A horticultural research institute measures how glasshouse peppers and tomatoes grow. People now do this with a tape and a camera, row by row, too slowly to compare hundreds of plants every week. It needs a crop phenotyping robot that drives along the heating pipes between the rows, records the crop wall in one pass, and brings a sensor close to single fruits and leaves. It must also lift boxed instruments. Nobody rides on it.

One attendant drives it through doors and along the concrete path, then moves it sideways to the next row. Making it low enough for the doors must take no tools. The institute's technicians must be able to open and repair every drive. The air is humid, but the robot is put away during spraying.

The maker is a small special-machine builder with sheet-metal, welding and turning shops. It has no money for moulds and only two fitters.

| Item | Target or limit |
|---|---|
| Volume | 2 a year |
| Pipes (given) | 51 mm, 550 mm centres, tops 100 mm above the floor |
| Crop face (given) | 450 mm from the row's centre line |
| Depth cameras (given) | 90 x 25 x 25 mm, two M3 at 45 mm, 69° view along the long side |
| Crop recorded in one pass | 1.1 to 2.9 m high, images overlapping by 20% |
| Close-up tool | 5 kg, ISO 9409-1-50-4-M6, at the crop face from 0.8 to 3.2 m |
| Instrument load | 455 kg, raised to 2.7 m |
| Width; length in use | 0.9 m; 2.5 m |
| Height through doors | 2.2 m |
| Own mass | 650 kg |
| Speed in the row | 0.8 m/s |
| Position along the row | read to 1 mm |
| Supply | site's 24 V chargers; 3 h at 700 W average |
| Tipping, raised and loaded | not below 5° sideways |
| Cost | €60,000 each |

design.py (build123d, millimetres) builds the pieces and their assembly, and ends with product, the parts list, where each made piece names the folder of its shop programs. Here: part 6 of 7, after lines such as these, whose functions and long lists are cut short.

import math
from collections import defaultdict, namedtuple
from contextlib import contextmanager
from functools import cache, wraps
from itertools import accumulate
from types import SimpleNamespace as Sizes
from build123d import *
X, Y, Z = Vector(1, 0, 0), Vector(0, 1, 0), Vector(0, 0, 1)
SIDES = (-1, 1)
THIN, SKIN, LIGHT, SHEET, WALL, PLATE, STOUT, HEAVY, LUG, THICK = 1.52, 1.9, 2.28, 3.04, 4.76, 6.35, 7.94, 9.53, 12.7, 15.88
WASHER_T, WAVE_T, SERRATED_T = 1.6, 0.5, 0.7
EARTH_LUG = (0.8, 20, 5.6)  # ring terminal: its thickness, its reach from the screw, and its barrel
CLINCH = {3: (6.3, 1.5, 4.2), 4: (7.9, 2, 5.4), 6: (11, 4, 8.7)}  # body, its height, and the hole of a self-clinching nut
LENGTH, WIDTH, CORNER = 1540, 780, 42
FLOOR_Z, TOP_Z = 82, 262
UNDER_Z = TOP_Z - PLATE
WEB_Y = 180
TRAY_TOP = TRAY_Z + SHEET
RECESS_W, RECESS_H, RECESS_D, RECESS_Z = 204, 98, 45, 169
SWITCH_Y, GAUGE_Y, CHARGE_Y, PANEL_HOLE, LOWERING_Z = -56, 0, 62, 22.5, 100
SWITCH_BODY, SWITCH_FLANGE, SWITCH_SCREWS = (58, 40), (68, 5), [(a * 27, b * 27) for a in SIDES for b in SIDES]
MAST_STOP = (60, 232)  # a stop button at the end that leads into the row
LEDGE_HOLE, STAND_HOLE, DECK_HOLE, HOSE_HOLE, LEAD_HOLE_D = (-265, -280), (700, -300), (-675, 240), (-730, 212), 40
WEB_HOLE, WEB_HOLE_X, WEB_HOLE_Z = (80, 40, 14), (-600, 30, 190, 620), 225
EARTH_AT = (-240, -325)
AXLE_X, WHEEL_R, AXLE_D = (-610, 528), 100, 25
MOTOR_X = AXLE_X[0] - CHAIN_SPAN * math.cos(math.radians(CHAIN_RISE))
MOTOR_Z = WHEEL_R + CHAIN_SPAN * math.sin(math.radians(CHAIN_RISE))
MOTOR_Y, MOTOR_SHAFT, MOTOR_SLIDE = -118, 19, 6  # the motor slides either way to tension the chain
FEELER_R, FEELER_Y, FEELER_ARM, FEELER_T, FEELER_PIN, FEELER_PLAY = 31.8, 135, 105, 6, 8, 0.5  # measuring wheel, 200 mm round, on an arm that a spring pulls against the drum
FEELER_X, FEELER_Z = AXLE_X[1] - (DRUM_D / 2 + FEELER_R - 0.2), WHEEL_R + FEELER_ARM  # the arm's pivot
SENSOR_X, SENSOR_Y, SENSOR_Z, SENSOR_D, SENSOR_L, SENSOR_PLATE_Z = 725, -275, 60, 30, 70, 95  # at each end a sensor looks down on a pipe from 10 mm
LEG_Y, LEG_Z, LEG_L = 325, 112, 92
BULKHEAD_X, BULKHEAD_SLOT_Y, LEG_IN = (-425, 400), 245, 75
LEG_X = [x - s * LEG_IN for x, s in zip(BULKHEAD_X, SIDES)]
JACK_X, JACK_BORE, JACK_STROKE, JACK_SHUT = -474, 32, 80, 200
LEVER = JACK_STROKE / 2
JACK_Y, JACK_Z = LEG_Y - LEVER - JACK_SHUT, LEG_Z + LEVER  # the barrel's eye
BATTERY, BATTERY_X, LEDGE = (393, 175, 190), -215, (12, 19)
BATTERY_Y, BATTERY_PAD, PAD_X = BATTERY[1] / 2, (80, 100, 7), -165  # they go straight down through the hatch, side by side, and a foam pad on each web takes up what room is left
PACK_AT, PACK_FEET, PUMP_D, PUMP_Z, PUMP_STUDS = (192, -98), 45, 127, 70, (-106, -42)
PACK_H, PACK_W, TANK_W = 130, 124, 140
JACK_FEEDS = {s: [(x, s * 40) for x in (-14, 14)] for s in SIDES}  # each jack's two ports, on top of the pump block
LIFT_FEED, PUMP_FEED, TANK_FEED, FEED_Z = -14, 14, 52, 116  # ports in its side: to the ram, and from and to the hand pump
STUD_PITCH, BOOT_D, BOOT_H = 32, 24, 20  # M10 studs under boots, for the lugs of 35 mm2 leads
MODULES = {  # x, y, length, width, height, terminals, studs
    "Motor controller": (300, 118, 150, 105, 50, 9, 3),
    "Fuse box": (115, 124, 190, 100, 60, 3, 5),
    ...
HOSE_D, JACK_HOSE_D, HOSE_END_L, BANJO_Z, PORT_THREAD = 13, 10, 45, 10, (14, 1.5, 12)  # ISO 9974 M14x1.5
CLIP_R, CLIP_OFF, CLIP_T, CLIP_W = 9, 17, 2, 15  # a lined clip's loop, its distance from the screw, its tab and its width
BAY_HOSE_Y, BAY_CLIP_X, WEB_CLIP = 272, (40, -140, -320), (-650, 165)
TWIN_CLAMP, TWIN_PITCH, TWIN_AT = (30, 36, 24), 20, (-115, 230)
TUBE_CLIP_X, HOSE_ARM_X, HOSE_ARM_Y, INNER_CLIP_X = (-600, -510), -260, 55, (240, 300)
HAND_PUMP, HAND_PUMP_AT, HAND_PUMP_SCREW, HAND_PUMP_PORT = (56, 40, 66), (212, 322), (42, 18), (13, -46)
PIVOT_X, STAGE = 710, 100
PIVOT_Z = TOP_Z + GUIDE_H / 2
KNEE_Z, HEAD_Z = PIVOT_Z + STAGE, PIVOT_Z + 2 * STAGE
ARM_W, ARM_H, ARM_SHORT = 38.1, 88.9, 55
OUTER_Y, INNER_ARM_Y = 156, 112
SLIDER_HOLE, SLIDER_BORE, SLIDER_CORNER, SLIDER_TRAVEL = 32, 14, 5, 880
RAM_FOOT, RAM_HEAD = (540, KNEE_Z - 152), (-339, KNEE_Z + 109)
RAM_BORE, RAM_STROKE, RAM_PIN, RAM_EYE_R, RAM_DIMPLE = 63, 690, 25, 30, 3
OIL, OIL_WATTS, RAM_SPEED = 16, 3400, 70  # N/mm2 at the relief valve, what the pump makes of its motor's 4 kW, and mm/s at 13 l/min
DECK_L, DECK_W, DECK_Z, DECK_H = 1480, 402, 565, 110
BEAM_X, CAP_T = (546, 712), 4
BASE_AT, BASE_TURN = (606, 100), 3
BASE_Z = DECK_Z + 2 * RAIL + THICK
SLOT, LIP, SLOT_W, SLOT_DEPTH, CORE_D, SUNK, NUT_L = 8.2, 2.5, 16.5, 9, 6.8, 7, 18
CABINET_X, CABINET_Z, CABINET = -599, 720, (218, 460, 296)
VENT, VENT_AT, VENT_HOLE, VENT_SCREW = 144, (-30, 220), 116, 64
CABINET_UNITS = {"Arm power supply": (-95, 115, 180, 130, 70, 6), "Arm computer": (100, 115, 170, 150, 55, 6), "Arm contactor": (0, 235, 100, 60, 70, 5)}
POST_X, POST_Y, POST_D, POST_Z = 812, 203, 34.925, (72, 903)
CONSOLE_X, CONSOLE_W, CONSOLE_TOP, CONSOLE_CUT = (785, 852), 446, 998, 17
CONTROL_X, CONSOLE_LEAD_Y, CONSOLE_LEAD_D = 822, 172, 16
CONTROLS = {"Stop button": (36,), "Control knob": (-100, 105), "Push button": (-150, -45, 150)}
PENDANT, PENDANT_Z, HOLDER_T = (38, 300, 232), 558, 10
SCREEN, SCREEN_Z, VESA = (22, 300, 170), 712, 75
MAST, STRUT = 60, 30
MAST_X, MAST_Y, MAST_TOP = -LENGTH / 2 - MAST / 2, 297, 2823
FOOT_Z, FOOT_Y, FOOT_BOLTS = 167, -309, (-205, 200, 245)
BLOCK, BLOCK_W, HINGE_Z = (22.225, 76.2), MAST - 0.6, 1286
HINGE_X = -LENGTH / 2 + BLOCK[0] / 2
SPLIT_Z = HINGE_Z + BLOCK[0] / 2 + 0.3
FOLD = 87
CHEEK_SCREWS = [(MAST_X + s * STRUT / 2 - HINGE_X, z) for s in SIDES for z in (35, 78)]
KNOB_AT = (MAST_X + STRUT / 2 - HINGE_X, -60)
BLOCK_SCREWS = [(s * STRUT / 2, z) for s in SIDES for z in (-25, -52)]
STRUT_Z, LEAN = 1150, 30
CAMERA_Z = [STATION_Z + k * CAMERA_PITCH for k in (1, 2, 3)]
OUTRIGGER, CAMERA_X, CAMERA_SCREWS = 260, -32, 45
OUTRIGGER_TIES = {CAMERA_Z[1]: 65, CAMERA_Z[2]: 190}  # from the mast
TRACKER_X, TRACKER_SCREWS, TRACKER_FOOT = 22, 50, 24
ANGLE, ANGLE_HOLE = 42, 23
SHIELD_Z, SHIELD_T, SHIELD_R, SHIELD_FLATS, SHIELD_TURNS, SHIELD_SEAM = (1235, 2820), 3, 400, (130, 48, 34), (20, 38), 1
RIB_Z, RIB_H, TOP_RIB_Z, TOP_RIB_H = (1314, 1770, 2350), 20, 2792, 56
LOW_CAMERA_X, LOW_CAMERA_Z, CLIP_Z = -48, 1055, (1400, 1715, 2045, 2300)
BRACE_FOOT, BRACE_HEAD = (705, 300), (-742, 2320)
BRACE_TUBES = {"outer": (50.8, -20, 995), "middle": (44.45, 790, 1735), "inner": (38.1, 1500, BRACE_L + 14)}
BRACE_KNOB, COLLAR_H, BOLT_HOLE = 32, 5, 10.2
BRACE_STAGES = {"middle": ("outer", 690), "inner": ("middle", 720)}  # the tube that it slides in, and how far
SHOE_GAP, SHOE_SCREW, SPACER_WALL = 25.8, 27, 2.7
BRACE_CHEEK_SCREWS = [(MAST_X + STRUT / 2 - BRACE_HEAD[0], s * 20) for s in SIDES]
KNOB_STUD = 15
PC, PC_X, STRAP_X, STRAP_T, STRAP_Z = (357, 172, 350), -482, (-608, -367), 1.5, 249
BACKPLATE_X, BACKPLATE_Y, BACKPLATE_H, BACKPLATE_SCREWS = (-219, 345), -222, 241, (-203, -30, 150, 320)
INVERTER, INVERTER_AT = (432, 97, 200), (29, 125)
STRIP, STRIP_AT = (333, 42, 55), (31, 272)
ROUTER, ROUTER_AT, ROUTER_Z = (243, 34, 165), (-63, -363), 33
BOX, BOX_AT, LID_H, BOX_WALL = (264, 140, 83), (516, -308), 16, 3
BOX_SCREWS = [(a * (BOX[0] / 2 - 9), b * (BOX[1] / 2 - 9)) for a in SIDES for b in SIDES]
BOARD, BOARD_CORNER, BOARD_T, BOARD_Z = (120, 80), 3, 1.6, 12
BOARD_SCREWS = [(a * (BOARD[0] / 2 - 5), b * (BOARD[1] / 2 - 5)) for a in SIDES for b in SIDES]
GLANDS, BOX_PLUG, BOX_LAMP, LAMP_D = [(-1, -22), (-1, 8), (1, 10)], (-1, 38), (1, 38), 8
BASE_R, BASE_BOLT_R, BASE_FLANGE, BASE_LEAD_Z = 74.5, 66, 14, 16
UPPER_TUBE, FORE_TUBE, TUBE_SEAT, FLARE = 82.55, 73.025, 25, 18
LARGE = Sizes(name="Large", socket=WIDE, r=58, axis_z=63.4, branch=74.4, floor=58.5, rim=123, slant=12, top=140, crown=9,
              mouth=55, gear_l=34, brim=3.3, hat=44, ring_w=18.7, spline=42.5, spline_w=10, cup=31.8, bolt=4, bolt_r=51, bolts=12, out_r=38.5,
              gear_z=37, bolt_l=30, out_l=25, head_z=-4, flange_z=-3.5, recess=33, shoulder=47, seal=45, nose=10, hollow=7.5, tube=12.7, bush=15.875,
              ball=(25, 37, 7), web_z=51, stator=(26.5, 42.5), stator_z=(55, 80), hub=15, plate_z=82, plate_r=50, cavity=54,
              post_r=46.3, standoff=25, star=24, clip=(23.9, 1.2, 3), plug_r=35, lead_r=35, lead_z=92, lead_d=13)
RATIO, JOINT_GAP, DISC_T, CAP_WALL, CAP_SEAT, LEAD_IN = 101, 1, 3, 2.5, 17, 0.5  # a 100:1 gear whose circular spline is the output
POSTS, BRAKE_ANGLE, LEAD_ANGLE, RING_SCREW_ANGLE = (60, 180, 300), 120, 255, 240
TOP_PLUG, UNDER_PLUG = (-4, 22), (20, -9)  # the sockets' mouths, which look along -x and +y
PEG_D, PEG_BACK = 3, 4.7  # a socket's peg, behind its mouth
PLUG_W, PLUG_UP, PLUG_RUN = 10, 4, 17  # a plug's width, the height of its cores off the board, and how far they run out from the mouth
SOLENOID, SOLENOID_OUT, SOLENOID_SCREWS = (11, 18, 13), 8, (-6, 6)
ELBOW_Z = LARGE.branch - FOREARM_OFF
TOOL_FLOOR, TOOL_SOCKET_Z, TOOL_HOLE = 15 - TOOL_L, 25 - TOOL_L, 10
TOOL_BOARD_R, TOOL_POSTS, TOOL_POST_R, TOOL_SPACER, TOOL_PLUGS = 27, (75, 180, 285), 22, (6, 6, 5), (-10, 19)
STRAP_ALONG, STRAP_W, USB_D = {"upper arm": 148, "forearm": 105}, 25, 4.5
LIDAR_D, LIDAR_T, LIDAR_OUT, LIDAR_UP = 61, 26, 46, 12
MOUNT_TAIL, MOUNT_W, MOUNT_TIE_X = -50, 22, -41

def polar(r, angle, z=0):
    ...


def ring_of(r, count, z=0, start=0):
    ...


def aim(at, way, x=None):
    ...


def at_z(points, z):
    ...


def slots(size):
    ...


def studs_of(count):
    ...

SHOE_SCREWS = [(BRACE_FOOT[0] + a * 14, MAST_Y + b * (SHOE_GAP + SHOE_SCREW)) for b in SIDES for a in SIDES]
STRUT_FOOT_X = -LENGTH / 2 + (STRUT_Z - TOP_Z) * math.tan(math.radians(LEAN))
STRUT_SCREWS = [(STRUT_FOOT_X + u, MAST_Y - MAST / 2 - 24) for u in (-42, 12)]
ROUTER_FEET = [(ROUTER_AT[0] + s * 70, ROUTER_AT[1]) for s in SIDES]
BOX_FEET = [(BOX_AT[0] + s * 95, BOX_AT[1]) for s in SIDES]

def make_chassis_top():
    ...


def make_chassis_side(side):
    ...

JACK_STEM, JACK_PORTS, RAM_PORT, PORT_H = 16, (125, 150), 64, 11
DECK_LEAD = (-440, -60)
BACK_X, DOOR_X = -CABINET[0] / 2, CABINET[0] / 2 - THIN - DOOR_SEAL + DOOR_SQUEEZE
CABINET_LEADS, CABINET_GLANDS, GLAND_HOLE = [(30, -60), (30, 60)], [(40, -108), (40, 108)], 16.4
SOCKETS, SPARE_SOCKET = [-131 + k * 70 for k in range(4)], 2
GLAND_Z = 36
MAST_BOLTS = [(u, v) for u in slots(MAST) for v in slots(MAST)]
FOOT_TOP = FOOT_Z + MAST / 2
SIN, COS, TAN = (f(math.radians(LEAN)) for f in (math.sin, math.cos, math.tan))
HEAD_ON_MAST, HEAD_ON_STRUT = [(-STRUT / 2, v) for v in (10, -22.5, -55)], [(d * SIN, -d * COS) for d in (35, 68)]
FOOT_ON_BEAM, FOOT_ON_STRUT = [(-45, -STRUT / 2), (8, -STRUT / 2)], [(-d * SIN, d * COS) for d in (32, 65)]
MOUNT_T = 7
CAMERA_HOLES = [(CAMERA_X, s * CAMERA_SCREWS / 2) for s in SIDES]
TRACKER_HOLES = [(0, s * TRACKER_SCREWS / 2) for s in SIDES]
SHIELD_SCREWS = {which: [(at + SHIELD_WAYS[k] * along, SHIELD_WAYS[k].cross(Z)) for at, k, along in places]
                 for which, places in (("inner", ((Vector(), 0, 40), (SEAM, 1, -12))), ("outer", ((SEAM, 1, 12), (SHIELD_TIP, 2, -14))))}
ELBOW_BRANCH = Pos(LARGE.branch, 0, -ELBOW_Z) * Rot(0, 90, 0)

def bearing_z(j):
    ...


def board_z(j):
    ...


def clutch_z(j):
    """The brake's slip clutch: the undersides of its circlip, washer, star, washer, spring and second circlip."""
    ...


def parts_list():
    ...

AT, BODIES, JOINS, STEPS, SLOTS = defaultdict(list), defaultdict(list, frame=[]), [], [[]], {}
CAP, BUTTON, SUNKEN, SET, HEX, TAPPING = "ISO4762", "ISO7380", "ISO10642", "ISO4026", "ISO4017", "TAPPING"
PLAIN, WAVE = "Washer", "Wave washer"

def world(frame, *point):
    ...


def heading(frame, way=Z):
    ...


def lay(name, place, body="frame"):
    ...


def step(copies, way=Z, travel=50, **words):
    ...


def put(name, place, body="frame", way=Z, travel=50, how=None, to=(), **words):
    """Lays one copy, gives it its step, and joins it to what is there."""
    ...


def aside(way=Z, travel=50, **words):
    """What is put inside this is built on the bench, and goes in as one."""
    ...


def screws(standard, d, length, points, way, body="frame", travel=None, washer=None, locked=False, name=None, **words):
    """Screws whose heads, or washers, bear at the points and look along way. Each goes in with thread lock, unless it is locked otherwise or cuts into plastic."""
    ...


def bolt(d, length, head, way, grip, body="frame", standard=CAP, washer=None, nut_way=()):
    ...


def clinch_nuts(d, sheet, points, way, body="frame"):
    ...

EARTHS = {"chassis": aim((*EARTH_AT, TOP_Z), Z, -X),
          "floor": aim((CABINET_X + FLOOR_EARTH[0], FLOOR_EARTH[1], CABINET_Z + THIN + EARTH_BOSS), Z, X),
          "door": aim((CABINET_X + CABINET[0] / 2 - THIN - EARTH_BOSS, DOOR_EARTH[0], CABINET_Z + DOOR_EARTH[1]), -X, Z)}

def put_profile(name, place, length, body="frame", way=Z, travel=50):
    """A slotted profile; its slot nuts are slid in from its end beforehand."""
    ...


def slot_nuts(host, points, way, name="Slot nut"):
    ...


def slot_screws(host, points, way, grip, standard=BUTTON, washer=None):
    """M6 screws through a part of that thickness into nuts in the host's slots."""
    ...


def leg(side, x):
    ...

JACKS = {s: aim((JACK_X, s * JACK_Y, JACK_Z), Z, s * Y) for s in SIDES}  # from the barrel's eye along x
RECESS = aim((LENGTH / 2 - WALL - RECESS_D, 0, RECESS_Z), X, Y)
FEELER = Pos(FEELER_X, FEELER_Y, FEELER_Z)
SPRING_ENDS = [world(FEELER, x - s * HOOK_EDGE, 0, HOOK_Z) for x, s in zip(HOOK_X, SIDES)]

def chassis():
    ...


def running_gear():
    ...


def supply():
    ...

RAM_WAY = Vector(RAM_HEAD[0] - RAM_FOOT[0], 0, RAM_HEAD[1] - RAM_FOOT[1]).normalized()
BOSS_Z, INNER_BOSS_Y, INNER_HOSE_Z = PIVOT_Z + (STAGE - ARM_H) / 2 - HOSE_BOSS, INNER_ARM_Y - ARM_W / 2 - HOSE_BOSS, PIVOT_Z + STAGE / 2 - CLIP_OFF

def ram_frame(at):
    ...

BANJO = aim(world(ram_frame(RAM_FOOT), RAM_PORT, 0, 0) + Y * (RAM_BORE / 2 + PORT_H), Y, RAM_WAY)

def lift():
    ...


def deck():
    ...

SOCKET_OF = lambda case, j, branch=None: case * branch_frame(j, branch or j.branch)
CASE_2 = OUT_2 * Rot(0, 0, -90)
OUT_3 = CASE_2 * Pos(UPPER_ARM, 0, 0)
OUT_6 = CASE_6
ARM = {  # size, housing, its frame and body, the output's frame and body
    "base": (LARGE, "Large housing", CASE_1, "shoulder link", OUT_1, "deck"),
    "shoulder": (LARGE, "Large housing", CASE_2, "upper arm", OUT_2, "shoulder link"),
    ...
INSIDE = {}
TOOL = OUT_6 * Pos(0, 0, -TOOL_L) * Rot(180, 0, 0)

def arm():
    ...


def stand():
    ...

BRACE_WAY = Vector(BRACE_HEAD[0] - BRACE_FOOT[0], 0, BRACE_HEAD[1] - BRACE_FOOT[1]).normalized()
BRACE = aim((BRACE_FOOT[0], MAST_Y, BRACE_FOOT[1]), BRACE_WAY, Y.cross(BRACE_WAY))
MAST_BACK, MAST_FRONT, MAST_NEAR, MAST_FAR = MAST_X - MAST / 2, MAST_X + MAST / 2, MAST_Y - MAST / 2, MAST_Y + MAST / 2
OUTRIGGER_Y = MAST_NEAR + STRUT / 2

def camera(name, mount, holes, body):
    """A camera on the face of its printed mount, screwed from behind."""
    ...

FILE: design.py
def mast():
    lower = put_profile("Lower mast", Pos(MAST_X, MAST_Y, FOOT_TOP), SPLIT_Z)
    under = Pos(MAST_X, MAST_Y, FOOT_Z - MAST / 2 - PLATE)
    put("Foot plate", under, way=-Z, travel=10)
    screws(CAP, 8, 90, [world(under, p) for p in at_z(MAST_BOLTS, 0)], -Z)
    foot_y = MAST_NEAR - (STRUT_Z - FOOT_TOP) * TAN
    cross = put_profile("Cross brace", aim((MAST_BACK + STRUT / 2, foot_y, FOOT_TOP), (0, SIN, COS), (0, COS, -SIN)), STRUT_Z, way=-X)
    side = put_profile("Side brace", aim((STRUT_FOOT_X, OUTRIGGER_Y, TOP_Z), (-SIN, 0, COS), (-COS, 0, -SIN)), STRUT_Z, way=Y, travel=80)
    for name, frame, hosts in (("Head gusset", aim((MAST_BACK, MAST_NEAR, STRUT_Z), -X, -Y), ((lower, HEAD_ON_MAST), (cross, HEAD_ON_STRUT))),
                               ("Foot gusset", aim((MAST_BACK, foot_y, FOOT_TOP), -X, -Y), (("Foot beam-1", FOOT_ON_BEAM), (cross, FOOT_ON_STRUT))),
                               ("Head gusset", aim((MAST_FRONT, MAST_NEAR, STRUT_Z), -Y, X), ((lower, HEAD_ON_MAST), (side, HEAD_ON_STRUT)))):
        put(name, frame, way=heading(frame), travel=10)
        for host, holes in hosts:
            slot_screws(host, [world(frame, p) for p in at_z(holes, 0)], heading(frame), SHEET)
    put("Side brace shoe", Pos(STRUT_FOOT_X, MAST_NEAR, TOP_Z), travel=20)
    slot_screws(side, [(STRUT_FOOT_X + u, MAST_NEAR, TOP_Z + v) for u, v in FOOT_ON_STRUT], -Y, SHEET)
    screws(BUTTON, 6, 10, at_z(STRUT_SCREWS, TOP_Z + SHEET), Z)
    put("Station bracket", Pos(MAST_BACK, MAST_Y, LOW_CAMERA_Z), way=-X, travel=10)
    slot_screws(lower, [(MAST_BACK, MAST_Y + y, LOW_CAMERA_Z) for y in slots(MAST)], -X, MOUNT_T, washer=PLAIN)
    camera("Depth camera", Pos(MAST_BACK + LOW_CAMERA_X, MAST_NEAR, LOW_CAMERA_Z) * Rot(0, 90, 0), [(0, v) for _, v in CAMERA_HOLES], "frame")
    put("Hinge block", Pos(HINGE_X, MAST_Y, HINGE_Z), way=X, travel=10)
    slot_screws(lower, [(MAST_FRONT, MAST_Y + y, HINGE_Z + z) for y, z in BLOCK_SCREWS], X, BLOCK[0], CAP)

    body = "upper mast"
    faces = ((MAST_NEAR, -Y, 0), (MAST_FAR, Y, 1))
    knob = lambda y: Vector(HINGE_X + KNOB_AT[0], y, HINGE_Z + KNOB_AT[1])
    for y, way, _ in faces:  # a set screw jacks each knob's nut against the slot's lips, so that it stays while the knob is loose
        slot_nuts(lower, [knob(y)], way, "Double slot nut")
        screws(SET, 6, 8, [knob(y) - Z * NUT_L + way * (8 - SLOT_DEPTH)], way)
    with aside(Z, 110):
        upper = put_profile("Upper mast", Pos(MAST_X, MAST_Y, SPLIT_Z), MAST_TOP - SPLIT_Z, body)
        put("Mast cap", Pos(MAST_X, MAST_Y, MAST_TOP - CAP_T), body, Z, 15, "press", upper)
        for name, (x, z), t, holes in (("Hinge cheek", (HINGE_X, HINGE_Z), STOUT, CHEEK_SCREWS), ("Brace cheek", BRACE_HEAD, WALL, BRACE_CHEEK_SCREWS)):
            for y, way, far in faces:
                put(name, Pos(x, y + far * t, z), body, way, 10)
                slot_screws(upper, [(x + u, y, z + v) for u, v in holes], way, t)
        for z, ways in zip(CAMERA_Z, ((1,), SIDES, (-1,))):
            outrigger = put_profile("Outrigger", aim((MAST_BACK, OUTRIGGER_Y, z), -X, Y), OUTRIGGER, body, -X, 20)
            for s in ways:
                corner = Vector(MAST_BACK, OUTRIGGER_Y, z + s * STRUT / 2)
                put("Angle bracket", aim(corner, s * Z, -X), body, s * Z, 10)
                slot_screws(outrigger, [corner - X * ANGLE_HOLE], s * Z, 4.5)
                slot_screws(upper, [corner + Z * s * ANGLE_HOLE], -X, 4.5)
            tip = Pos(MAST_BACK - OUTRIGGER, OUTRIGGER_Y, z)
            put("Camera bracket", tip, body, -X, 15)
            screws(BUTTON, 8, 25, [world(tip, -8, 0, 0)], -X, body, washer=PLAIN)
            camera("Depth camera", tip * Pos(0, -STRUT / 2, 0), CAMERA_HOLES, body)
            if z in OUTRIGGER_TIES:
                put("Outrigger tie", Pos(MAST_BACK - OUTRIGGER_TIES[z], OUTRIGGER_Y, z), body, how="tie", to=outrigger, in_place="wound")
            if z == CAMERA_Z[0]:
                plate = tip * Pos(TRACKER_X, -STRUT / 2, 0)
                with aside(-Y, 20):
                    put("Tracker plate", plate, body)
                    camera("Tracking camera", plate, TRACKER_HOLES, body)
                slot_screws(outrigger, [world(plate, TRACKER_FOOT, 0, 0)], -Y, MOUNT_T, washer=PLAIN)
        put("Gooseneck camera", Pos(MAST_BACK - 75, OUTRIGGER_Y, CAMERA_Z[-1]), body, -Y, 40, "clamp", outrigger)
        for z in (*RIB_Z, TOP_RIB_Z):
            put("Top rib" if z == TOP_RIB_Z else "Shield rib", Pos(MAST_BACK, MAST_FAR, z), body, -X, 10)
            slot_screws(upper, [(MAST_BACK, OUTRIGGER_Y, z)], -X, WALL, CAP, PLAIN)
        for which, places in SHIELD_SCREWS.items():
            put(which.capitalize() + " shield panel", Pos(MAST_BACK, MAST_FAR, SHIELD_Z[0]), body, places[0][1], 60)
            for at, way in places:
                screws(BUTTON, 4, 8, [at + way * SHIELD_T + Vector(MAST_BACK, MAST_FAR, z) for z in (*RIB_Z, TOP_RIB_Z)], way, body, washer=WAVE,
                       locked=True, name="Button screw M4x8, nylon patch")  # liquid thread lock would crack the ABS
        for z in CLIP_Z:
            put("Cable clip", Pos(MAST_X - STRUT / 2, MAST_NEAR, z), body, -Y, 10, "clamp", upper)
    bolt(10, 90, (HINGE_X, MAST_FAR + STOUT, HINGE_Z), Y, MAST + 2 * STOUT, body)
    for y, way, _ in faces:
        put("Star knob", aim(knob(y) + way * STOUT, way), way=way, travel=16)

    for s in SIDES:
        put("Brace shoe", Pos(BRACE_FOOT[0], MAST_Y + s * SHOE_GAP, TOP_Z) * Rot(0, 0, 90 - 90 * s), travel=20)
    screws(BUTTON, 6, 12, at_z(SHOE_SCREWS, TOP_Z + WALL), Z)
    out = heading(BRACE, X)
    with aside(out, 80):
        for which, (size, _, high) in BRACE_TUBES.items():
            body, name = which + " brace", which.capitalize() + " brace "
            with aside(BRACE_WAY, 300):
                tube = put(name + "tube", BRACE, body)
                if which != "inner":
                    put("Knob pad", BRACE * aim((size / 2, 0, high - BRACE_KNOB), X, Z), body, out, 10, "weld", tube)
                    clinch_nuts(6, tube, [world(BRACE, -size / 2, 0, high - BRACE_KNOB)], -out, body)
                    put(name + "collar", BRACE * Pos(0, 0, high), body, BRACE_WAY, 10, "glue", tube)
                else:
                    put("Brace plug", BRACE * Pos(0, 0, high), body, BRACE_WAY, 12, "press", tube)
        for inside, (which, _) in BRACE_STAGES.items():
            size, _, high = BRACE_TUBES[which]
            put("Star knob", BRACE * aim((BRACE_TUBES[inside][0] / 2 + KNOB_STUD, 0, high - BRACE_KNOB), X), which + " brace", out, 16)
            screws(BUTTON, 6, 10, [world(BRACE, -size / 2 - CLINCH[6][1], 0, high - BRACE_KNOB)], -out, which + " brace")
    bolt(10, 80, (BRACE_FOOT[0], MAST_Y + SHOE_GAP + WALL, BRACE_FOOT[1]), Y, 2 * (SHOE_GAP + WALL))
    step([lay("Brace spacer", aim((BRACE_HEAD[0], y, BRACE_HEAD[1]), -way), "upper mast") for y, way, _ in faces], out, 40)
    bolt(10, 90, (BRACE_HEAD[0], MAST_FAR + WALL, BRACE_HEAD[1]), Y, MAST + 2 * WALL, "upper mast")


def ledge():
    holder = put("Router holder", Pos(*ROUTER_AT, TOP_Z))
    screws(BUTTON, 6, 14, at_z(ROUTER_FEET, TOP_Z + 6), Z, washer=PLAIN)
    put("Router", Pos(*ROUTER_AT, TOP_Z + ROUTER_Z), travel=140, how="rests", to=holder)
    box = Pos(*BOX_AT, TOP_Z)
    with aside():
        put("Controller box", box)
        for name, nut, thick, (s, y) in [*[("Gland", "Gland nut", 5, at) for at in GLANDS], ("Gland plug", "Gland nut", 5, BOX_PLUG), ("Status lamp", "Lamp nut", 2, BOX_LAMP)]:
            at = box * aim((s * BOX[0] / 2, y, GLAND_Z), s * X)
            put(name, at, way=s * X, travel=14)
            put(nut, at * Pos(0, 0, -BOX_WALL - thick), path=[X * -s * 10, Z * 60])
        put("Controller board", box * Pos(0, 0, BOARD_Z), travel=70)
        screws(TAPPING, 2.9, 9.5, [world(box, p) for p in at_z(BOARD_SCREWS, BOARD_Z + BOARD_T)], Z, travel=70)
    screws(BUTTON, 6, 12, at_z(BOX_FEET, TOP_Z + BOX_WALL), Z, travel=80, washer=PLAIN)
    put("Controller lid", box * Pos(0, 0, BOX[2] - LID_H), travel=20)
    screws(TAPPING, 3.5, 16, [world(box, p) for p in at_z(BOX_SCREWS, BOX[2] - LID_H + 6)], Z, travel=30)


def lay_out():
    for stage in (chassis, running_gear, supply, lift, deck, arm, stand, mast, ledge):
        stage()


# ---------------------------------------------------------------- how it moves


def hinge(name, on, moves, at, axis=Y, **words):
    return {"name": name, "type": "hinge", "on": on, "moves": moves, "at": Vector(at), "axis": axis, **words}


def slide(name, on, moves, at, axis, low, high, **words):
    return {"name": name, "type": "slide", "on": on, "moves": moves, "at": Vector(at), "axis": axis, "range": [low, high], **words}


def loop(a, b, at, axis=Y):
    return {"between": [a, b], "at": Vector(at), "axis": axis}


def mechanism():
    side = lambda x, z, y=0: (x, y, z)
    joints = [
        hinge("travel", "frame", "drive wheels", side(AXLE_X[0], WHEEL_R)),
        hinge("idler", "frame", "idler wheels", side(AXLE_X[1], WHEEL_R)),
        hinge("motor", "frame", "motor shaft", side(MOTOR_X, MOTOR_Z, MOTOR_Y)),
        hinge("encoder arm", "frame", "encoder arm", FEELER.position, range=[0, 5]),
        hinge("odometer", "encoder arm", "measuring wheel", world(FEELER, 0, 0, -FEELER_ARM)),
        hinge("scissor foot", "frame", "lower outer", side(-PIVOT_X, PIVOT_Z)),
        hinge("lower cross", "lower outer", "lower inner", side(0, PIVOT_Z + STAGE / 2)),
        hinge("outer knee", "lower outer", "upper outer", side(PIVOT_X, KNEE_Z)),
        hinge("inner knee", "lower inner", "upper inner", side(-PIVOT_X, KNEE_Z)),
        hinge("scissor head", "upper outer", "deck", side(-PIVOT_X, HEAD_Z)),
        hinge("ram foot", "lower inner", "lift barrel", side(*RAM_FOOT)),
        slide("lift", "lift barrel", "lift rod", side(*RAM_HEAD), RAM_WAY, 0, RAM_STROKE),
        slide("bottom guide", "frame", "bottom sliders", side(PIVOT_X, PIVOT_Z), -X, 0, SLIDER_TRAVEL),
        slide("top guide", "deck", "top sliders", side(PIVOT_X, HEAD_Z), -X, 0, SLIDER_TRAVEL),
        hinge("mast fold", "frame", "upper mast", side(HINGE_X, HINGE_Z, MAST_Y), range=[0, FOLD], holds_by=["Star knob-1", "Hinge cheek-1"]),
        hinge("brace foot", "frame", "outer brace", side(*BRACE_FOOT, MAST_Y)),
        slide("lower telescope", "outer brace", "middle brace", world(BRACE, 0, 0, 900), -BRACE_WAY, 0, BRACE_STAGES["middle"][1], holds_by=["Star knob-3", "Middle brace tube-1"]),
        slide("upper telescope", "middle brace", "inner brace", world(BRACE, 0, 0, 1600), -BRACE_WAY, 0, BRACE_STAGES["inner"][1], holds_by=["Star knob-4", "Inner brace tube-1"]),
    ]
    loops = [
        loop("upper outer", "upper inner", side(0, KNEE_Z + STAGE / 2)),
        loop("lower inner", "bottom sliders", side(PIVOT_X, PIVOT_Z)),
        loop("upper inner", "top sliders", side(PIVOT_X, HEAD_Z)),
        loop("upper inner", "lift rod", side(*RAM_HEAD)),
        loop("upper mast", "inner brace", side(*BRACE_HEAD, MAST_Y)),
    ]
    couples = [
        {"follows": "motor", "drive": "travel", "between": ["Motor sprocket-1", "Drum sprocket-1"], "belt": "Chain-1"},
        {"follows": "odometer", "drive": "idler", "between": ["Measuring wheel-1", "Drum tube-2"], "friction": True},
    ]
    # The ram needs 40 kN to raise the rated load from flat. The pump gives 48 kN at full speed, and its relief valve opens at 50 kN.
    # A flow divider keeps the jacks in step. Each pulls 9.7 kN, and needs 5 kN with the rated load, as its wheels land 57 mm from under the shaft.
    lifts, pulls = (round(OIL * math.pi / 4 * area, -2) for area in (RAM_BORE ** 2, JACK_BORE ** 2 - JACK_STEM ** 2))
    drives = [
        {"joint": "travel", "by": ["Gearmotor-1", "Gearmotor shaft-1"], "rated": 16, "peak": 48, "speed": 1146, "brake": True},  # 60 m/min on the rail rollers
        {"joint": "lift", "by": ["Lift barrel-1", "Lift rod-1"], "rated": 1000 * (OIL_WATTS // RAM_SPEED), "peak": lifts, "speed": RAM_SPEED, "brake": True},  # what holds it is the shut seat valve, not a brake
    ]
    for k, s in enumerate(SIDES, 1):
        eye = world(leg(s, JACK_X), -LEVER, 0, LEVER)
        joints += [hinge(f"transfer swing {k}", "frame", f"transfer frame {k}", leg(s, 0).position, s * X),
                   hinge(f"jack eye {k}", "frame", f"jack barrel {k}", JACKS[s].position, X),
                   slide(f"transfer {k}", f"jack barrel {k}", f"jack rod {k}", eye, -s * Y, 0, JACK_STROKE)]
        joints += [hinge(f"side roll {n}", f"transfer frame {k}", f"transfer wheel {n}", world(leg(s, x), LEG_L, 0, 0), X) for n, x in enumerate(LEG_X, 2 * k - 1)]
        loops.append(loop(f"transfer frame {k}", f"jack rod {k}", eye, X))
        drives.append({"joint": f"transfer {k}", "by": [f"Jack barrel-{k}", f"Jack rod-{k}"], "rated": pulls, "peak": pulls, "speed": 40, "brake": True})  # held by its check valves
    for axis, (j, _, case, body, out, out_body) in ARM.items():
        carried, inside = axis in ("base", "shoulder"), INSIDE[axis]  # the first two housings ride on their outputs
        drawn = {"base": BASE_TURN, "wrist 2": 90}.get(axis, 0)
        joints += [hinge(axis, *((out_body, body) if carried else (body, out_body)), world(case, 0, 0, sum(bearing_z(j)) / 2), heading(case), range=[-360 - drawn, 360 - drawn]),
                   hinge(axis + " motor", body, axis + " rotor", world(case, 0, 0, j.web_z), heading(case)),
                   hinge(axis + " brake slip", axis + " rotor", axis + " star", world(case, 0, 0, clutch_z(j)[2]), heading(case), holds_by=[inside.washer, inside.star])]
        couples.append({"follows": axis + " motor", "drive": axis, "ratio": -RATIO if carried else RATIO, "between": [inside.generator, inside.spline], "unit": True})
        rated, peak = (120, 150) if j is LARGE else (14, 28)  # the large motor through a gear that loses a quarter; the small gear's own limit
        drives.append({"joint": axis, "by": [inside.stator, inside.rotor], "rated": rated, "peak": peak, "speed": 180, "brake": True})
    return {"joints": joints, "loops": loops, "couples": couples, "drives": drives,
            "followers": [{"joint": "encoder arm", "between": ["Measuring wheel-1", "Drum tube-2"], "toward": -1}],
            "springs": [{"copy": "Encoder spring-1", "from": ["encoder arm", SPRING_ENDS[0]], "to": ["frame", SPRING_ENDS[1]]}]}


# ---------------------------------------------------------------- leads and hoses

RED_LEAD, BLACK_LEAD, WHITE_LEAD, BLUE_LEAD, GREY_LEAD, EARTH_LEAD = "#b02020 rubber", "black rubber", "white rubber", "#2f62b4 rubber", "#77797b rubber", "#8fb43c rubber"
CORES = (*[(1.6, RED_LEAD)] * 2, *[(1.6, BLACK_LEAD)] * 2, (2, GREY_LEAD))  # the arm's chain: 48 V and its return in two 0.75 mm2 fluoropolymer wires each, one to a contact, and the twisted bus pair

def lead(d, finish, *way, bend=60):
    """A lead past these corners, each rounded; a name says which body carries the corners after it."""
    body, corners = "frame", []
    for stop in way:
        if isinstance(stop, str):
            body = stop
        else:
            corners.append((body, Vector(stop)))
    runs = [b - a for (_, a), (_, b) in zip(corners, corners[1:])]
    room = [run.length * (0.9 if k in (0, len(runs) - 1) else 0.5) for k, run in enumerate(runs)]
    through = [[*corners[0], runs[0].normalized()]]
    for k, (body, corner) in enumerate(corners[1:-1]):
        before, after = runs[k].normalized(), runs[k + 1].normalized()
        cut = min(room[k], room[k + 1], bend * math.tan(math.radians(before.get_angle(after)) / 2))
        for point, way in ((corner - before * cut, before), (corner + after * cut, after)):
            if (point - through[-1][1]).length > 0.5:
                through.append([body, point, way])
    return {"d": d, "finish": finish, "through": through + [[*corners[-1], runs[-1].normalized()]]}


def cores(*way):
    """The arm's chain past these corners. Its cores lie loose side by side, so that a joint's turn lays them up like a rope and doesn't wring them."""
    corners = [Vector(stop) for stop in way if not isinstance(stop, str)]
    runs = [(b - a).normalized() for a, b in zip(corners, corners[1:])]
    for (d, finish), place in zip(CORES, ring_of(1.6, len(CORES))):
        shift, moved = heading(aim((0, 0, 0), runs[0]), place), []
        for corner, before, after in zip(corners, runs[:1] + runs, runs + runs[-1:]):
            shift -= before * (shift.dot(before + after) / before.dot(before + after))
            moved.append(corner + shift)
        yield lead(d, finish, *[stop if isinstance(stop, str) else moved.pop(0) for stop in way], bend=9)


def coil(middle, r, u, v, turns, rise):
    """The corners of spare lead, wound from u toward v."""
    return [Vector(middle) + (u * math.cos(k * math.pi / 3) + v * math.sin(k * math.pi / 3)) * (r * (1.15 + 0.06 * math.sin(k * 1.3))) + rise * (k / 6) for k in range(round(6 * turns) + 1)]


def terminal(name, k, up=40):
    """A unit's terminal on the tray, and the corner above it."""
    x, y, length, width, height, ways, _ = MODULES[name]
    at = Vector(x + (k + 1) * length / (ways + 1) - length / 2, y + width / 2 - 10, TRAY_TOP + height)
    return [at, at + Z * up]


def stud(name, k, up=40, dy=0):
    """The boot on one of a unit's studs, and the corner above it."""
    x, y, _, _, height, _, studs = MODULES[name]
    at = Vector(x, y + dy, TRAY_TOP + height + BOOT_H) + Vector(*studs_of(studs)[k])
    return [at, at + Z * up]


def cabinet_terminal(name, k, out=45):
    y, z, length, width, height, ways = CABINET_UNITS[name]
    at = Vector(CABINET_X + BACK_X + THIN + height, y + (k + 1) * length / (ways + 1) - length / 2, CABINET_Z + z + width / 2 - 10)
    return [at, at + X * out]


def earth(name, out=20):
    """The mouth of an earth lug's barrel, and the corner before it."""
    _, reach, barrel = EARTH_LUG
    return [world(EARTHS[name], reach + x, 0, SERRATED_T + barrel / 2 + 0.2) for x in (0, out)]


def web_way(hole, side, du=0, dz=0):
    """Outward through one of a web's slots."""
    return [(WEB_HOLE_X[hole] + du, side * y, WEB_HOLE_Z + dz) for y in (WEB_Y - 40, WEB_Y + 45)]


def bay_way(y, z):
    """Toward the mast, through the slot in a bulkhead."""
    return [(BULKHEAD_X[0] + x, y, z) for x in (90, -60)]


def rise(hole, low, high, du=0, dv=0):
    return [(hole[0] + du, hole[1] + dv, z) for z in (low, high)]


def pack(x, y, z):
    return Vector(PACK_AT[0] + x, PACK_AT[1] + y, TRAY_TOP + z)


def supply_leads():
    post = lambda end, side: Vector(BATTERY_X + end * 155, side * (BATTERY_Y - 58), TRAY_TOP + BATTERY[2] - 12)
    panel = lambda y: [(650, y, RECESS_Z), world(RECESS, y, 0, SKIN - 20)]
    switch = lambda k: [world(RECESS, SWITCH_Y + studs_of(2)[k][0], 0, SKIN - SWITCH_BODY[1] - BOOT_H - out) for out in (60, 0)]
    inverter = lambda y, z: [(x, y, z) for x in (LEDGE_HOLE[0], INVERTER_AT[0] - INVERTER[0] / 2)]
    pump = lambda k: [pack(PUMP_STUDS[k], 0, PUMP_Z + (PUMP_D + BOOT_H) / 2 + up) for up in (42, 0)]
    sensor = lambda s, z: rise((s * SENSOR_X, SENSOR_Y), SENSOR_Z + SENSOR_L, z)
    small, drive, relay = (lambda k, up, name=name: terminal(name, k, up) for name in ("Fuse box", "Motor controller", "Safety relay"))
    fuse, minus, contactor, power = (lambda k, up, dy=0, name=name: stud(name, k, up, dy) for name in ("Fuse box", "Minus bar", "Main contactor", "Motor controller"))
    low = WEB_HOLE_Z - 11
    return [
        lead(12, BLACK_LEAD, post(-1, -1) + Y * 9, post(-1, 1) - Y * 9),
        lead(12, RED_LEAD, post(1, 1) + X * 9, post(1, 1) + X * 65, *fuse(0, 60)[::-1]),
        lead(12, RED_LEAD, *fuse(3, 55), (235, 112, 196), (400, 40, 212), (480, -30, 190), *switch(1)),
        lead(12, RED_LEAD, *fuse(4, 41), (260, 82, 196), (400, 8, 212), (480, -60, 190), *switch(0)),
        lead(12, RED_LEAD, *fuse(2, 70), *contactor(0, 55)[::-1]),
        lead(12, RED_LEAD, *contactor(1, 90, -6), *pump(1)),
        lead(10, RED_LEAD, *contactor(1, 45, 6), (155, 68, 178), (245, 64, 172), *power(1, 41)[::-1], bend=32),
        lead(12, BLACK_LEAD, post(1, -1) + X * 9, post(1, -1) + X * 60, *minus(0, 75)[::-1]),
        lead(12, BLACK_LEAD, *minus(2, 135), *pump(0)),
        lead(10, BLACK_LEAD, *minus(3, 40), *power(0, 36)[::-1], bend=32),
        lead(5, BLACK_LEAD, *[(LENGTH / 2 - x, 0, LOWERING_Z) for x in (20, 75)], (600, -15, 135), (500, -120, 150), (440, -135, 207), pack(110, -35, 150), pack(60, 0, 146), pack(18, 0, 146)),  # the lowering handle's pull cable
        lead(6, BLACK_LEAD, *terminal("Minus bar", 0, 75), (67, 95, 170), *small(0, 49)[::-1], bend=20),
        lead(10, BLACK_LEAD, *power(2, 62), (270, 146, 193), (130, 130, 200), (56, 130, low), (56, 235, low), (0, 252, low), *bay_way(252, low), *web_way(0, 1, 24)[::-1], (-576, 52, 190), (-600, 52, 136), (MOTOR_X + 25, 52, 136), bend=32),
        lead(10, RED_LEAD, *fuse(1, 90), web_way(1, -1, 22, -10)[0], (52, -287, low), *rise(LEDGE_HOLE, low, 330, 0, -7), inverter(-287, 330)[1], bend=40),
        lead(10, BLACK_LEAD, *minus(1, 102), (42, -20, low), web_way(1, -1, 8, -10)[0], (38, -273, low), *rise(LEDGE_HOLE, low, 310, 0, 7), inverter(-273, 310)[1], bend=35),
        lead(5, EARTH_LEAD, *inverter(-312, 302)[::-1], (-296, EARTH_AT[1], 302), *earth("chassis", 36)[::-1], bend=16),
        lead(6, BLACK_LEAD, *small(2, 40), (225, 172, 160), (400, 172, 165), (470, 80, 170), *panel(CHARGE_Y), bend=25),
        lead(4, GREY_LEAD, *small(1, 18), (215, 150, 141), (222, 58, 135), (262, 45, 160), *relay(0, 20)[::-1], bend=14),
        lead(4, GREY_LEAD, *relay(7, 25), (470, 10, 169), *panel(GAUGE_Y), bend=20),
        lead(4, GREY_LEAD, *relay(1, 28), (260, 20, 160), (170, 24, 156), *terminal("Main contactor", 0, 20)[::-1], bend=14),
        lead(4, GREY_LEAD, *terminal("Tilt switch", 0, 28), (218, 130, 124), *drive(0, 16)[::-1], bend=14),
        lead(5, GREY_LEAD, *relay(5, 36), (420, -20, 176), (470, -85, 160), (600, -105, 150), (690, -70, 70), (790, -70, 70), (800, -172, 75), (800, -172, 400), *[(POST_X + 40, -130, z) for z in (480, PENDANT_Z)], bend=50),
        lead(6, GREY_LEAD, *relay(6, 22), (356, 100, 163), *drive(8, 45)[::-1], bend=20),
        lead(7, GREY_LEAD, *drive(4, 115), (265, 20, 226), pack(55, 22, 150), pack(17, 6, 146), bend=30),
        lead(8, BLACK_LEAD, *relay(4, 55), (425, -45, 188), (480, -130, low), *web_way(3, -1, -15, -11), *rise(STAND_HOLE, low, 325, 10, 4), (782, -240, 325), (782, -CONSOLE_LEAD_Y, 380),
             (782, -CONSOLE_LEAD_Y, 810), (POST_X, -CONSOLE_LEAD_Y, 860), (POST_X, -CONSOLE_LEAD_Y, 945), (CONTROL_X, 36, 945), (CONTROL_X, 36, CONSOLE_TOP - 20), bend=30),
        *[lead(3, GREY_LEAD, (CONTROL_X, a + 5, CONSOLE_TOP - 20), (CONTROL_X, a + 5, 960), (CONTROL_X, b - 5, 960), (CONTROL_X, b - 5, CONSOLE_TOP - 20), bend=12)
          for row in [sorted(y for places in CONTROLS.values() for y in places)] for a, b in zip(row, row[1:])],
        lead(4, GREY_LEAD, *relay(2, 109), (130, 75, 250), *web_way(1, 1, -2, 2), (0, 262, 225), *bay_way(262, 225), (-540, 262, 238), *scissor_way(3), *cabinet_terminal("Arm contactor", 4, 60)[::-1], bend=20),
        lead(4, GREY_LEAD, *relay(3, 102), (130, 60, 244), *web_way(1, 1, -14, 2), (-10, 242, 223), *bay_way(242, 223), (-505, 246, 223), *web_way(0, 1, 8, 8)[::-1], (-650, 100, 249), (-722, MAST_STOP[0], 249),
             (-734, *MAST_STOP), (20 - LENGTH / 2, *MAST_STOP), bend=14),
        lead(4, GREY_LEAD, *sensor(-1, 190), *bay_way(-268, low)[::-1], (-300, -255, 200), (0, -250, 200), *web_way(1, -1, -8, -10)[::-1], (20, 60, 170), (28, 135, 180), (200, 136, 172), *drive(3, 50)[::-1], bend=20),
        lead(4, GREY_LEAD, *sensor(1, 190), *web_way(3, -1, 26, -10)[::-1], (640, 80, 170), (425, 80, 150), (400, 150, 141), *drive(7, 30)[::-1], bend=20),
    ]


def hoses():
    """Hoses for 210 bar: SAE 100R17 DN6 to the ram (least bend radius 50), thermoplastic DN4 elsewhere (30); the ram's sensor lead is wrapped to its hose."""
    ram = lambda along, y: world(ram_frame(RAM_FOOT), RAM_PORT + along, y, 0)
    low, high, ceiling, under, over = WEB_HOLE_Z - 10, WEB_HOLE_Z + 9, UNDER_Z - CLIP_R, BOSS_Z - CLIP_R, BOSS_Z + CLIP_R
    (x, y), web, outer, inner, banjo = HOSE_HOLE, WEB_Y + WALL + CLIP_R, OUTER_Y + CLIP_OFF, INNER_BOSS_Y - CLIP_R, BANJO.position.Y + BANJO_Z
    # One length from the pack to the ram. Its bight round the foot pin keeps its length; the one past the centre pin bows to 60 mm radius under the raised deck, between ram and tube.
    bay = [(WEB_HOLE_X[2] - 8, BAY_HOSE_Y, low), (75, BAY_HOSE_Y, ceiling), (BAY_CLIP_X[-1] - 30, BAY_HOSE_Y, ceiling), (-410, BAY_HOSE_Y, high), (-500, BAY_HOSE_Y, high)]
    riser = [(WEB_CLIP[0] + 45, web, WEB_CLIP[1]), (x - 10, web, WEB_CLIP[1]), (x - 10, y + 2, 290)]
    tube = ["lower outer", (TUBE_CLIP_X[0] - 20, outer, under), (TUBE_CLIP_X[1] + 65, outer, under)]
    arm = [(HOSE_ARM_X - 130, HOSE_ARM_Y, under), (HOSE_ARM_X - 45, HOSE_ARM_Y, over), (HOSE_ARM_X + 12, HOSE_ARM_Y, over)]
    rest = ["lower inner", (INNER_CLIP_X[0] - 12, inner, INNER_HOSE_Z), (INNER_CLIP_X[1] + 25, inner, INNER_HOSE_Z), "lift barrel", ram(HOSE_END_L + 30, banjo)]
    beside, off = lambda stops, by: [stop if isinstance(stop, str) else Vector(stop) + by for stop in stops], CLIP_R + 2
    halves = [(lead(HOSE_D, BLACK_LEAD, *[pack(LIFT_FEED, PACK_W / 2 + HOSE_END_L + out, FEED_Z) for out in (0, 25)], (WEB_HOLE_X[2] - 8, 100, low), *bay, *riser, *tube, *arm, bend=55),
               lead(HOSE_D, BLACK_LEAD, *rest, ram(HOSE_END_L, banjo), bend=55)),
              (lead(4, GREY_LEAD, *terminal("Motor controller", 5, 80), (215, 166, 200), (WEB_HOLE_X[2] + 2, 166, low + 8), (WEB_HOLE_X[2] + 2, BAY_HOSE_Y, low + 8), *beside(bay[1:], Z * -off),
                    *beside(riser, Vector(6, off, 0)), *beside(tube, Z * -off), *beside(arm, Y * -off), bend=40),
               lead(4, GREY_LEAD, *beside(rest, Z * -off), ram(50, RAM_BORE / 2 + 5), bend=20))]
    leads = [{**first, "through": first["through"] + second["through"]} for first, second in halves]
    for feed, s in zip((PUMP_FEED, TANK_FEED), SIDES):
        port = Vector(HAND_PUMP_AT[0] + s * HAND_PUMP_PORT[0], HAND_PUMP_AT[1] - HAND_PUMP[1] / 2 + 1, TOP_Z + HAND_PUMP_PORT[1])
        leads.append(lead(JACK_HOSE_D, BLACK_LEAD, *[pack(feed, TANK_W / 2 + out, FEED_Z) for out in (8, 50)], *[(212 + 9 * s, v, low) for v in (100, 230)], port - Y * 25, port, bend=45))
    for k, s in enumerate(SIDES, 1):
        on_jack = lambda along, up: world(JACKS[s], along, 0, JACK_BORE / 2 + up)
        for feed, along, n in zip(JACK_FEEDS[s], JACK_PORTS, SIDES):
            slot, lane, through = WEB_HOLE_X[2] - 22 + 7 * n, s * (TWIN_AT[1] + n * TWIN_PITCH / 2), s * (JACK_Y + along + 10)
            leads.append(lead(JACK_HOSE_D, BLACK_LEAD, pack(*feed, PACK_H + 6), pack(*feed, high + 2 - TRAY_TOP), *([(slot, 100, high)] if s > 0 else []), (slot if s > 0 else PACK_AT[0] + feed[0], lane, high),
                              *[(TWIN_AT[0] + u, lane, UNDER_Z - TWIN_CLAMP[2] / 2) for u in (80, -80)], (BULKHEAD_X[0] + 40, through, high), f"jack barrel {k}",
                              on_jack(along, high - JACK_Z - JACK_BORE / 2), on_jack(along, PORT_H), bend=40))
        leads.append(lead(3, GREY_LEAD, *terminal("Motor controller", k, 36 + 5 * k), (60, 170 - 4 * k, 172), *([(8, 110, 190)] if s < 0 else []), *web_way(1, s, -24, -10), (-30, s * 222, low), (BULKHEAD_X[0] - 18, s * 222, low - 3),
                          f"jack barrel {k}", on_jack(110, 28), on_jack(110, 5), bend=12))
    return leads


def scissor_way(k):
    """From the chassis up the far scissor tubes, with a bight at each pivot, and into the arm cabinet; the first, the mains lead, by a gland."""
    y, dz, du = OUTER_Y + ARM_W / 2 + 5, 9 * k, 8 * k - 11
    low, high = PIVOT_Z + STAGE / 2 + 10 + dz, KNEE_Z + STAGE / 2 - 10 - dz
    x, v = (CABINET_LEADS[0][0], CABINET_LEADS[0][1] + du - 5) if k else CABINET_GLANDS[0]
    return [*rise(DECK_HOLE, 235, low - 7, du), "lower outer", (-620, y, low), (640, y, low), (738 - dz, y + 6, low), "upper outer", (738 - dz, y + 6, high), (640, y, high),
            (-560, y, high), (-650 + dz, y + 6, high), "deck", (-650 + dz, y + 6, 535), (-560, 120 + dz, 535), *rise(DECK_LEAD, 530, 655, 0, du), *rise((CABINET_X + x, v), 655, 790)]


def ledge_leads():
    strip_z, strip_y = TOP_Z + STRIP_AT[1], BACKPLATE_Y - SHEET - STRIP[1] / 2
    plug = lambda k: [(STRIP_AT[0] + SOCKETS[k], BACKPLATE_Y - SHEET - STRIP[1] - out, strip_z) for out in (23, 70)]
    rear = lambda y, z: [(PC_X - PC[0] / 2 + 4 - out, PC[1] / 2 - WIDTH / 2 + y, TOP_Z + z) for out in (0, 50)]
    gland = lambda k: [(BOX_AT[0] + GLANDS[k][0] * x, BOX_AT[1] + GLANDS[k][1], TOP_Z + z) for x, z in ((50, BOARD_Z + BOARD_T), (60, GLAND_Z), (BOX[0] / 2 + 55, GLAND_Z))]
    router = lambda x: [(ROUTER_AT[0] + x, ROUTER_AT[1], TOP_Z + ROUTER_Z + ROUTER[2] + up) for up in (-8, 30)]
    behind = lambda z: [(-270, -211, z), (-700, -211, z)]  # between the computer and the scissors
    cross = lambda k: [*bay_way(-258 - 12 * k, 233), *web_way(0, -1, -12 * k)[::-1], *web_way(0, 1, -12 * k - 8)]
    down_mast = lambda k: [(MAST_X + 5 * k + 4, MAST_NEAR - 12, 330), (MAST_X + 5 * k + 10, -200, 290), (-740, -304 - 12 * k, 300 + 20 * k), *rear(-12 * k, 185 - 10 * k)[::-1]]
    return [
        lead(8, WHITE_LEAD, (INVERTER_AT[0] + INVERTER[0] / 2, -275, 330), *coil((312, -262, 385), 40, -Z, X, 3.3, Y * -9), (290, strip_y, 500), (245, strip_y, strip_z), (STRIP_AT[0] + STRIP[0] / 2, strip_y, strip_z)),
        lead(7, BLACK_LEAD, *plug(0), (-230, -335, 470), *behind(400), *rear(40, 130)[::-1]),
        lead(4, BLACK_LEAD, *plug(1), (-80, -338, 495), *router(-16)[::-1]),
        lead(8, BLACK_LEAD, *plug(3), (110, -334, 290), (-200, -332, 285), *rise(LEDGE_HOLE, 290, 235, -10), *cross(0), *scissor_way(0), *cabinet_terminal("Arm power supply", 0, 65)[::-1], bend=30),
        lead(6, GREY_LEAD, *router(-30), (-130, -338, 490), (-220, -335, 480), *rise(LEDGE_HOLE, 380, 235, 11), *cross(1), *scissor_way(1), *cabinet_terminal("Arm computer", 0, 80)[::-1], bend=30),
        lead(6, GREY_LEAD, *router(-50), (-160, -338, 478), (-235, -335, 440), *behind(370), *rear(25, 100)[::-1]),
        lead(6, BLACK_LEAD, (POST_X + 40, 0, PENDANT_Z), (POST_X + 40, 0, 515), (POST_X + 35, 145, 480), (790, 150, 330), (780, 240, 280), (740, 226, 266), (-200, 218, 266), (-600, 235, 266), (-650, 232, 330),
             *scissor_way(2)[2:], *cabinet_terminal("Arm computer", 1, 80)[::-1], bend=30),
        lead(6, BLACK_LEAD, (POST_X - 27, -60, SCREEN_Z - SCREEN[2] / 2), (POST_X - 27, -60, 560), (765, -150, 400), (765, -225, 350), (400, -213, 352), (345, -211, 345), *behind(345)[1:], *rear(10, 70)[::-1]),
        lead(5, BLACK_LEAD, *gland(0), (300, -345, 266), (80, -330, 266), (-225, -330, 266), (-240, -230, 290), *behind(320), *rear(-5, 55)[::-1], bend=20),
        lead(5, BLACK_LEAD, *gland(1), (335, -290, 360), (420, -232, 362), (670, -232, 345), *rise(STAND_HOLE, 330, WEB_HOLE_Z + 10, -2, 12), *web_way(3, -1, 14, 10)[::-1], (634, 155, 190), (FEELER_X + 90, 160, 180), (FEELER_X, 160, 180), "encoder arm", (FEELER_X, 155, WHEEL_R + 20), bend=20),
        lead(4, GREY_LEAD, *[(BOX_AT[0] + x, BOX_AT[1] + y, TOP_Z + z) for x, y, z in ((BOX[0] / 2 - 12, BOX_LAMP[1], GLAND_Z), (35, BOX_LAMP[1], GLAND_Z), (35, 33, BOARD_Z + BOARD_T))], bend=12),
        lead(8, GREY_LEAD, *gland(2)[:2], *rise(STAND_HOLE, TOP_Z + GLAND_Z, WEB_HOLE_Z, -1, 2), *web_way(3, -1)[::-1], (610, 60, 205), (420, 95, 190), *terminal("Motor controller", 6, 70)[::-1], bend=26),
        *[lead(USB_D, finish, "upper mast", *start, (MAST_BACK - 6, MAST_NEAR - 14 - 5 * k, 1290), (MAST_X + 20 + 5 * k, MAST_NEAR - 62, 1225), "frame", (MAST_X + 5 * k + 4, MAST_NEAR - 12, 1100), *down_mast(k))
          for k, (finish, start) in enumerate(camera_leads())],
        lead(USB_D, BLACK_LEAD, *low_camera_lead(), *down_mast(4), bend=16),
    ]


def camera_leads():
    """Each lead leaves its camera's foot, and the spare length of all but the third hangs coiled in the shield."""
    tip, y = MAST_BACK - OUTRIGGER, MAST_NEAR - MOUNT_T - 9
    foot = lambda x, z, half: [(x, y, z - half), (x, y, z - half - 55)]
    for z, middle, s in ((CAMERA_Z[2], (-914, 290, 2451), 1), (CAMERA_Z[1], (-910, 290, 1860), -1)):
        clipped = [(MAST_X - STRUT / 2 + 3 * s, MAST_NEAR - 13, height) for height in (middle[2] - 90, CLIP_Z[0] - 30)]
        tied = [(MAST_BACK - OUTRIGGER_TIES[z] + u, MAST_NEAR - USB_D / 2, z - STRUT / 4) for u in (-20, 0, 20)]
        yield BLACK_LEAD, [*foot(tip + CAMERA_X, z, 45), (tip + 15, y, z - 100), *tied, (MAST_BACK - 8, y, z - 95), *coil(middle, 66, X, -Z, 4, Y * -6), *clipped]
    yield BLACK_LEAD, [*foot(tip + CAMERA_X, CAMERA_Z[0], 45), (tip + 110, y - 10, CAMERA_Z[0] - 100)]
    yield BLUE_LEAD, [*foot(tip + TRACKER_X, CAMERA_Z[0], 54), (tip + 130, y - 16, CAMERA_Z[0] - 120), *coil((-790, 232, 1315), 52, -Z, X, 2.7, Y * -7)]


def low_camera_lead():
    """It loops down from the camera's outer end, and its spare length hangs in a hank beside the mast."""
    end, y, z = MAST_BACK + LOW_CAMERA_X - 45, MAST_NEAR - MOUNT_T - 9, LOW_CAMERA_Z
    hank = [(MAST_BACK - 22 + u, y - 5 * k, z - v) for k in range(2) for u, v in ((16, 40), (16, 225), (-16, 225), (-16, 40))]
    return [(end, y, z), (end - 18, y, z), (end - 16, y, z - 42), (end + 20, y, z - 56), (end + 54, y, z - 22), *hank[:6], (MAST_X + 24, MAST_NEAR - 22, z - 290), (MAST_X + 24, MAST_NEAR - 12, z - 360)]


def through_joint(axis):
    """From a joint's output flange up its hollow shaft and over onto its board."""
    j, _, case, body, _, out_body = ARM[axis]
    over, top, (x, y) = j.top - CAP_WALL - 3.5, board_z(j) + BOARD_T, TOP_PLUG
    plug = [(0, j.plug_r, over), (0, j.plug_r, top)] if j is LARGE else [(x - PLUG_RUN, y - PLUG_RUN, over), (x - PLUG_RUN, y, top + PLUG_UP), (x + PEG_BACK, y, top + PLUG_UP)]
    return [out_body, world(case, 0, 0, j.flange_z + 8), body, *[world(case, *p) for p in ((0, 0, over), *plug)]]


def from_board(axis):
    """From under a joint's board through the housing's wall to the middle of its socket."""
    j, _, case, body, *_ = ARM[axis]
    middle, under, (x, y) = (j.floor + j.branch + j.flange_z) / 2, board_z(j), UNDER_PLUG
    curl = [(x + u, y + v, under - PLUG_UP - w) for u, v, w in ((0, -PEG_BACK, 0), (0, 12, 0), (5, PLUG_RUN, 5), (10, 13, 11))]
    plug = [(j.plate_r - 12, 0, z) for z in (under, j.lead_z)] if j is LARGE else curl
    return [body, *[world(case, *p) for p in (*plug, (middle, 0, j.lead_z), (middle, 0, j.axis_z))]]


def backward(way):
    """The same corners the other way round, each still on its body."""
    runs = []
    for stop in way:
        if isinstance(stop, str):
            runs.append([stop])
        else:
            runs[-1].insert(1, stop)
    return [stop for run in runs[::-1] for stop in run]


def arm_leads():
    out = lambda hole, *heights: [(CABINET_X + hole[0], hole[1], z) for z in heights]
    base_lead = lambda x: (BASE_AT[0] - x, BASE_AT[1], BASE_Z + BASE_LEAD_Z)
    lying, tool_board = DECK_Z + 5, TOOL_FLOOR + TOOL_SPACER[0] + BOARD_T
    under = lambda link, frame, r, by: world(frame, 0, 0, STRAP_ALONG[link] + STRAP_W / 2 + by) - Z * (r + USB_D / 2)
    upper, fore = (lambda by, link=link: under(*link, by) for link in (("upper arm", SOCKET_OF(CASE_2, LARGE), UPPER_TUBE / 2), ("forearm", OUT_3 * ELBOW_BRANCH, FORE_TUBE / 2)))
    lidar = lambda out: world(TOOL, LIDAR_UP, -LIDAR_D / 2 - out, LIDAR_OUT + LIDAR_T / 2)
    tail = lambda x, y=0: world(TOOL, x, y, LIDAR_OUT - MOUNT_T - USB_D / 2)
    # From its tie on the mount to the forearm's strap the camera's lead has a bight of over a metre, which lies on the deck when the arm is down.
    bight = [tail(MOUNT_TAIL - 45), "deck", (-90, -110, lying + 6), (-330, -130, lying + 6), (-390, 20, lying + 14), (-250, 85, lying + 14), (-110, 85, 620), "forearm", fore(75) - Z * 20]
    leads = [
        lead(8, BLACK_LEAD, "deck", *cabinet_terminal("Arm contactor", 1, 80), *out(CABINET_GLANDS[1], 790, 692, 636), (-400, 100, 636), (-250, 110, lying), (120, 110, lying), *coil((360, 75, 668), 82, -Z, X, 3.3, Y * -22),
             base_lead(150), base_lead(40), bend=90),
        *cores("deck", base_lead(40), base_lead(0), *through_joint("base")),  # the arm lead's own cores, its jacket cut back inside the gland
        *cores(*from_board("base"), *through_joint("shoulder")),
        *cores(*from_board("shoulder"), *backward(from_board("elbow"))),
        *cores(*backward(through_joint("elbow")), world(OUT_3, 0, 0, -ELBOW_Z), *backward(from_board("wrist 1"))),
        *cores(*backward(through_joint("wrist 1")), *backward(from_board("wrist 2"))),
        *cores(*backward(through_joint("wrist 2")), *backward(from_board("wrist 3"))),
        *cores(*backward(through_joint("wrist 3")), *[world(OUT_6, x, 0, z) for x, z in ((0, -4), (TOOL_PLUGS[0], -10), (TOOL_PLUGS[0], tool_board))]),
        lead(3.5, GREY_LEAD, "tool", *[world(OUT_6, x, 0, z) for x, z in ((TOOL_PLUGS[1], tool_board), (29.5, TOOL_SOCKET_Z))]),  # eight cores of 0.25 mm2
        lead(USB_D, BLACK_LEAD, "tool", lidar(0), lidar(22), tail(-12, -46), tail(-12), *bight, fore(35), fore(0), fore(-50), fore(-90) - Vector(0, 20, 170),
             "upper arm", upper(150) - Z * 110, upper(45), upper(0), upper(-45),
             "deck", *coil((330, -40, 660), 70, X, -Z, 2.2, Y * -14), *coil((20, -30, lying + 4), 95, -Y, -X, 3, Z * 6), (-330, 20, 600), (-430, 60, 670), *out(CABINET_LEADS[1], 655, 790), *cabinet_terminal("Arm computer", 3, 80)[::-1], bend=110),
        lead(6, GREY_LEAD, "deck", *cabinet_terminal("Arm power supply", 5, 30), *cabinet_terminal("Arm computer", 5, 45)[::-1], bend=20),
        lead(7, GREY_LEAD, "deck", *cabinet_terminal("Arm power supply", 4, 45), *cabinet_terminal("Arm contactor", 0, 45)[::-1], bend=22),
        *[lead(4, GREY_LEAD, "deck", *cabinet_terminal("Arm contactor", a, 30), (CABINET_X - 4 * a, 50, CABINET_Z + 170), *cabinet_terminal("Arm computer", b, 45)[::-1], bend=20) for a, b in ((2, 2), (3, 4))],
        lead(4, EARTH_LEAD, "deck", *cabinet_terminal("Arm power supply", 1, 40), earth("floor")[1] + Z * 60, *earth("floor")[::-1], bend=15),
        lead(4, EARTH_LEAD, "deck", *earth("floor", 35), earth("door", 90)[1] - Vector(50, 50, 0), *earth("door", 70)[::-1], bend=15),
        *[lead(3, GREY_LEAD, "deck", *cabinet_terminal("Arm power supply", k, 25), (CABINET_X + VENT_AT[0], s * 160, CABINET_Z + 250), (CABINET_X + VENT_AT[0], s * (CABINET[1] / 2 - 32), CABINET_Z + 250), bend=15) for k, s in enumerate(SIDES, 2)],
    ]
    for j, _, case, body, *_ in ARM.values():
        leads += [lead(d, GREY_LEAD, body, world(case, polar(r, angle, z)), world(case, polar(r, angle, board_z(j))))
                  for d, r, angle, z in ((5.5 if j is LARGE else 4, j.lead_r, LEAD_ANGLE, j.stator_z[1]), (1.5, j.star + SOLENOID_OUT, BRAKE_ANGLE, j.plate_z + DISC_T + SOLENOID[2]))]
    return leads


if __name__ == "__main__":
    parts_list()
    lay_out()
    assembly = Compound(children=[
        *[at * make_chassis_top() for at in AT["Chassis top"]],  # Chassis top
        *[at * make_chassis_side(-1) for at in AT["Near chassis side"]],  # Near chassis side
        *[at * make_chassis_side(1) for at in AT["Far chassis side"]],  # Far chassis side
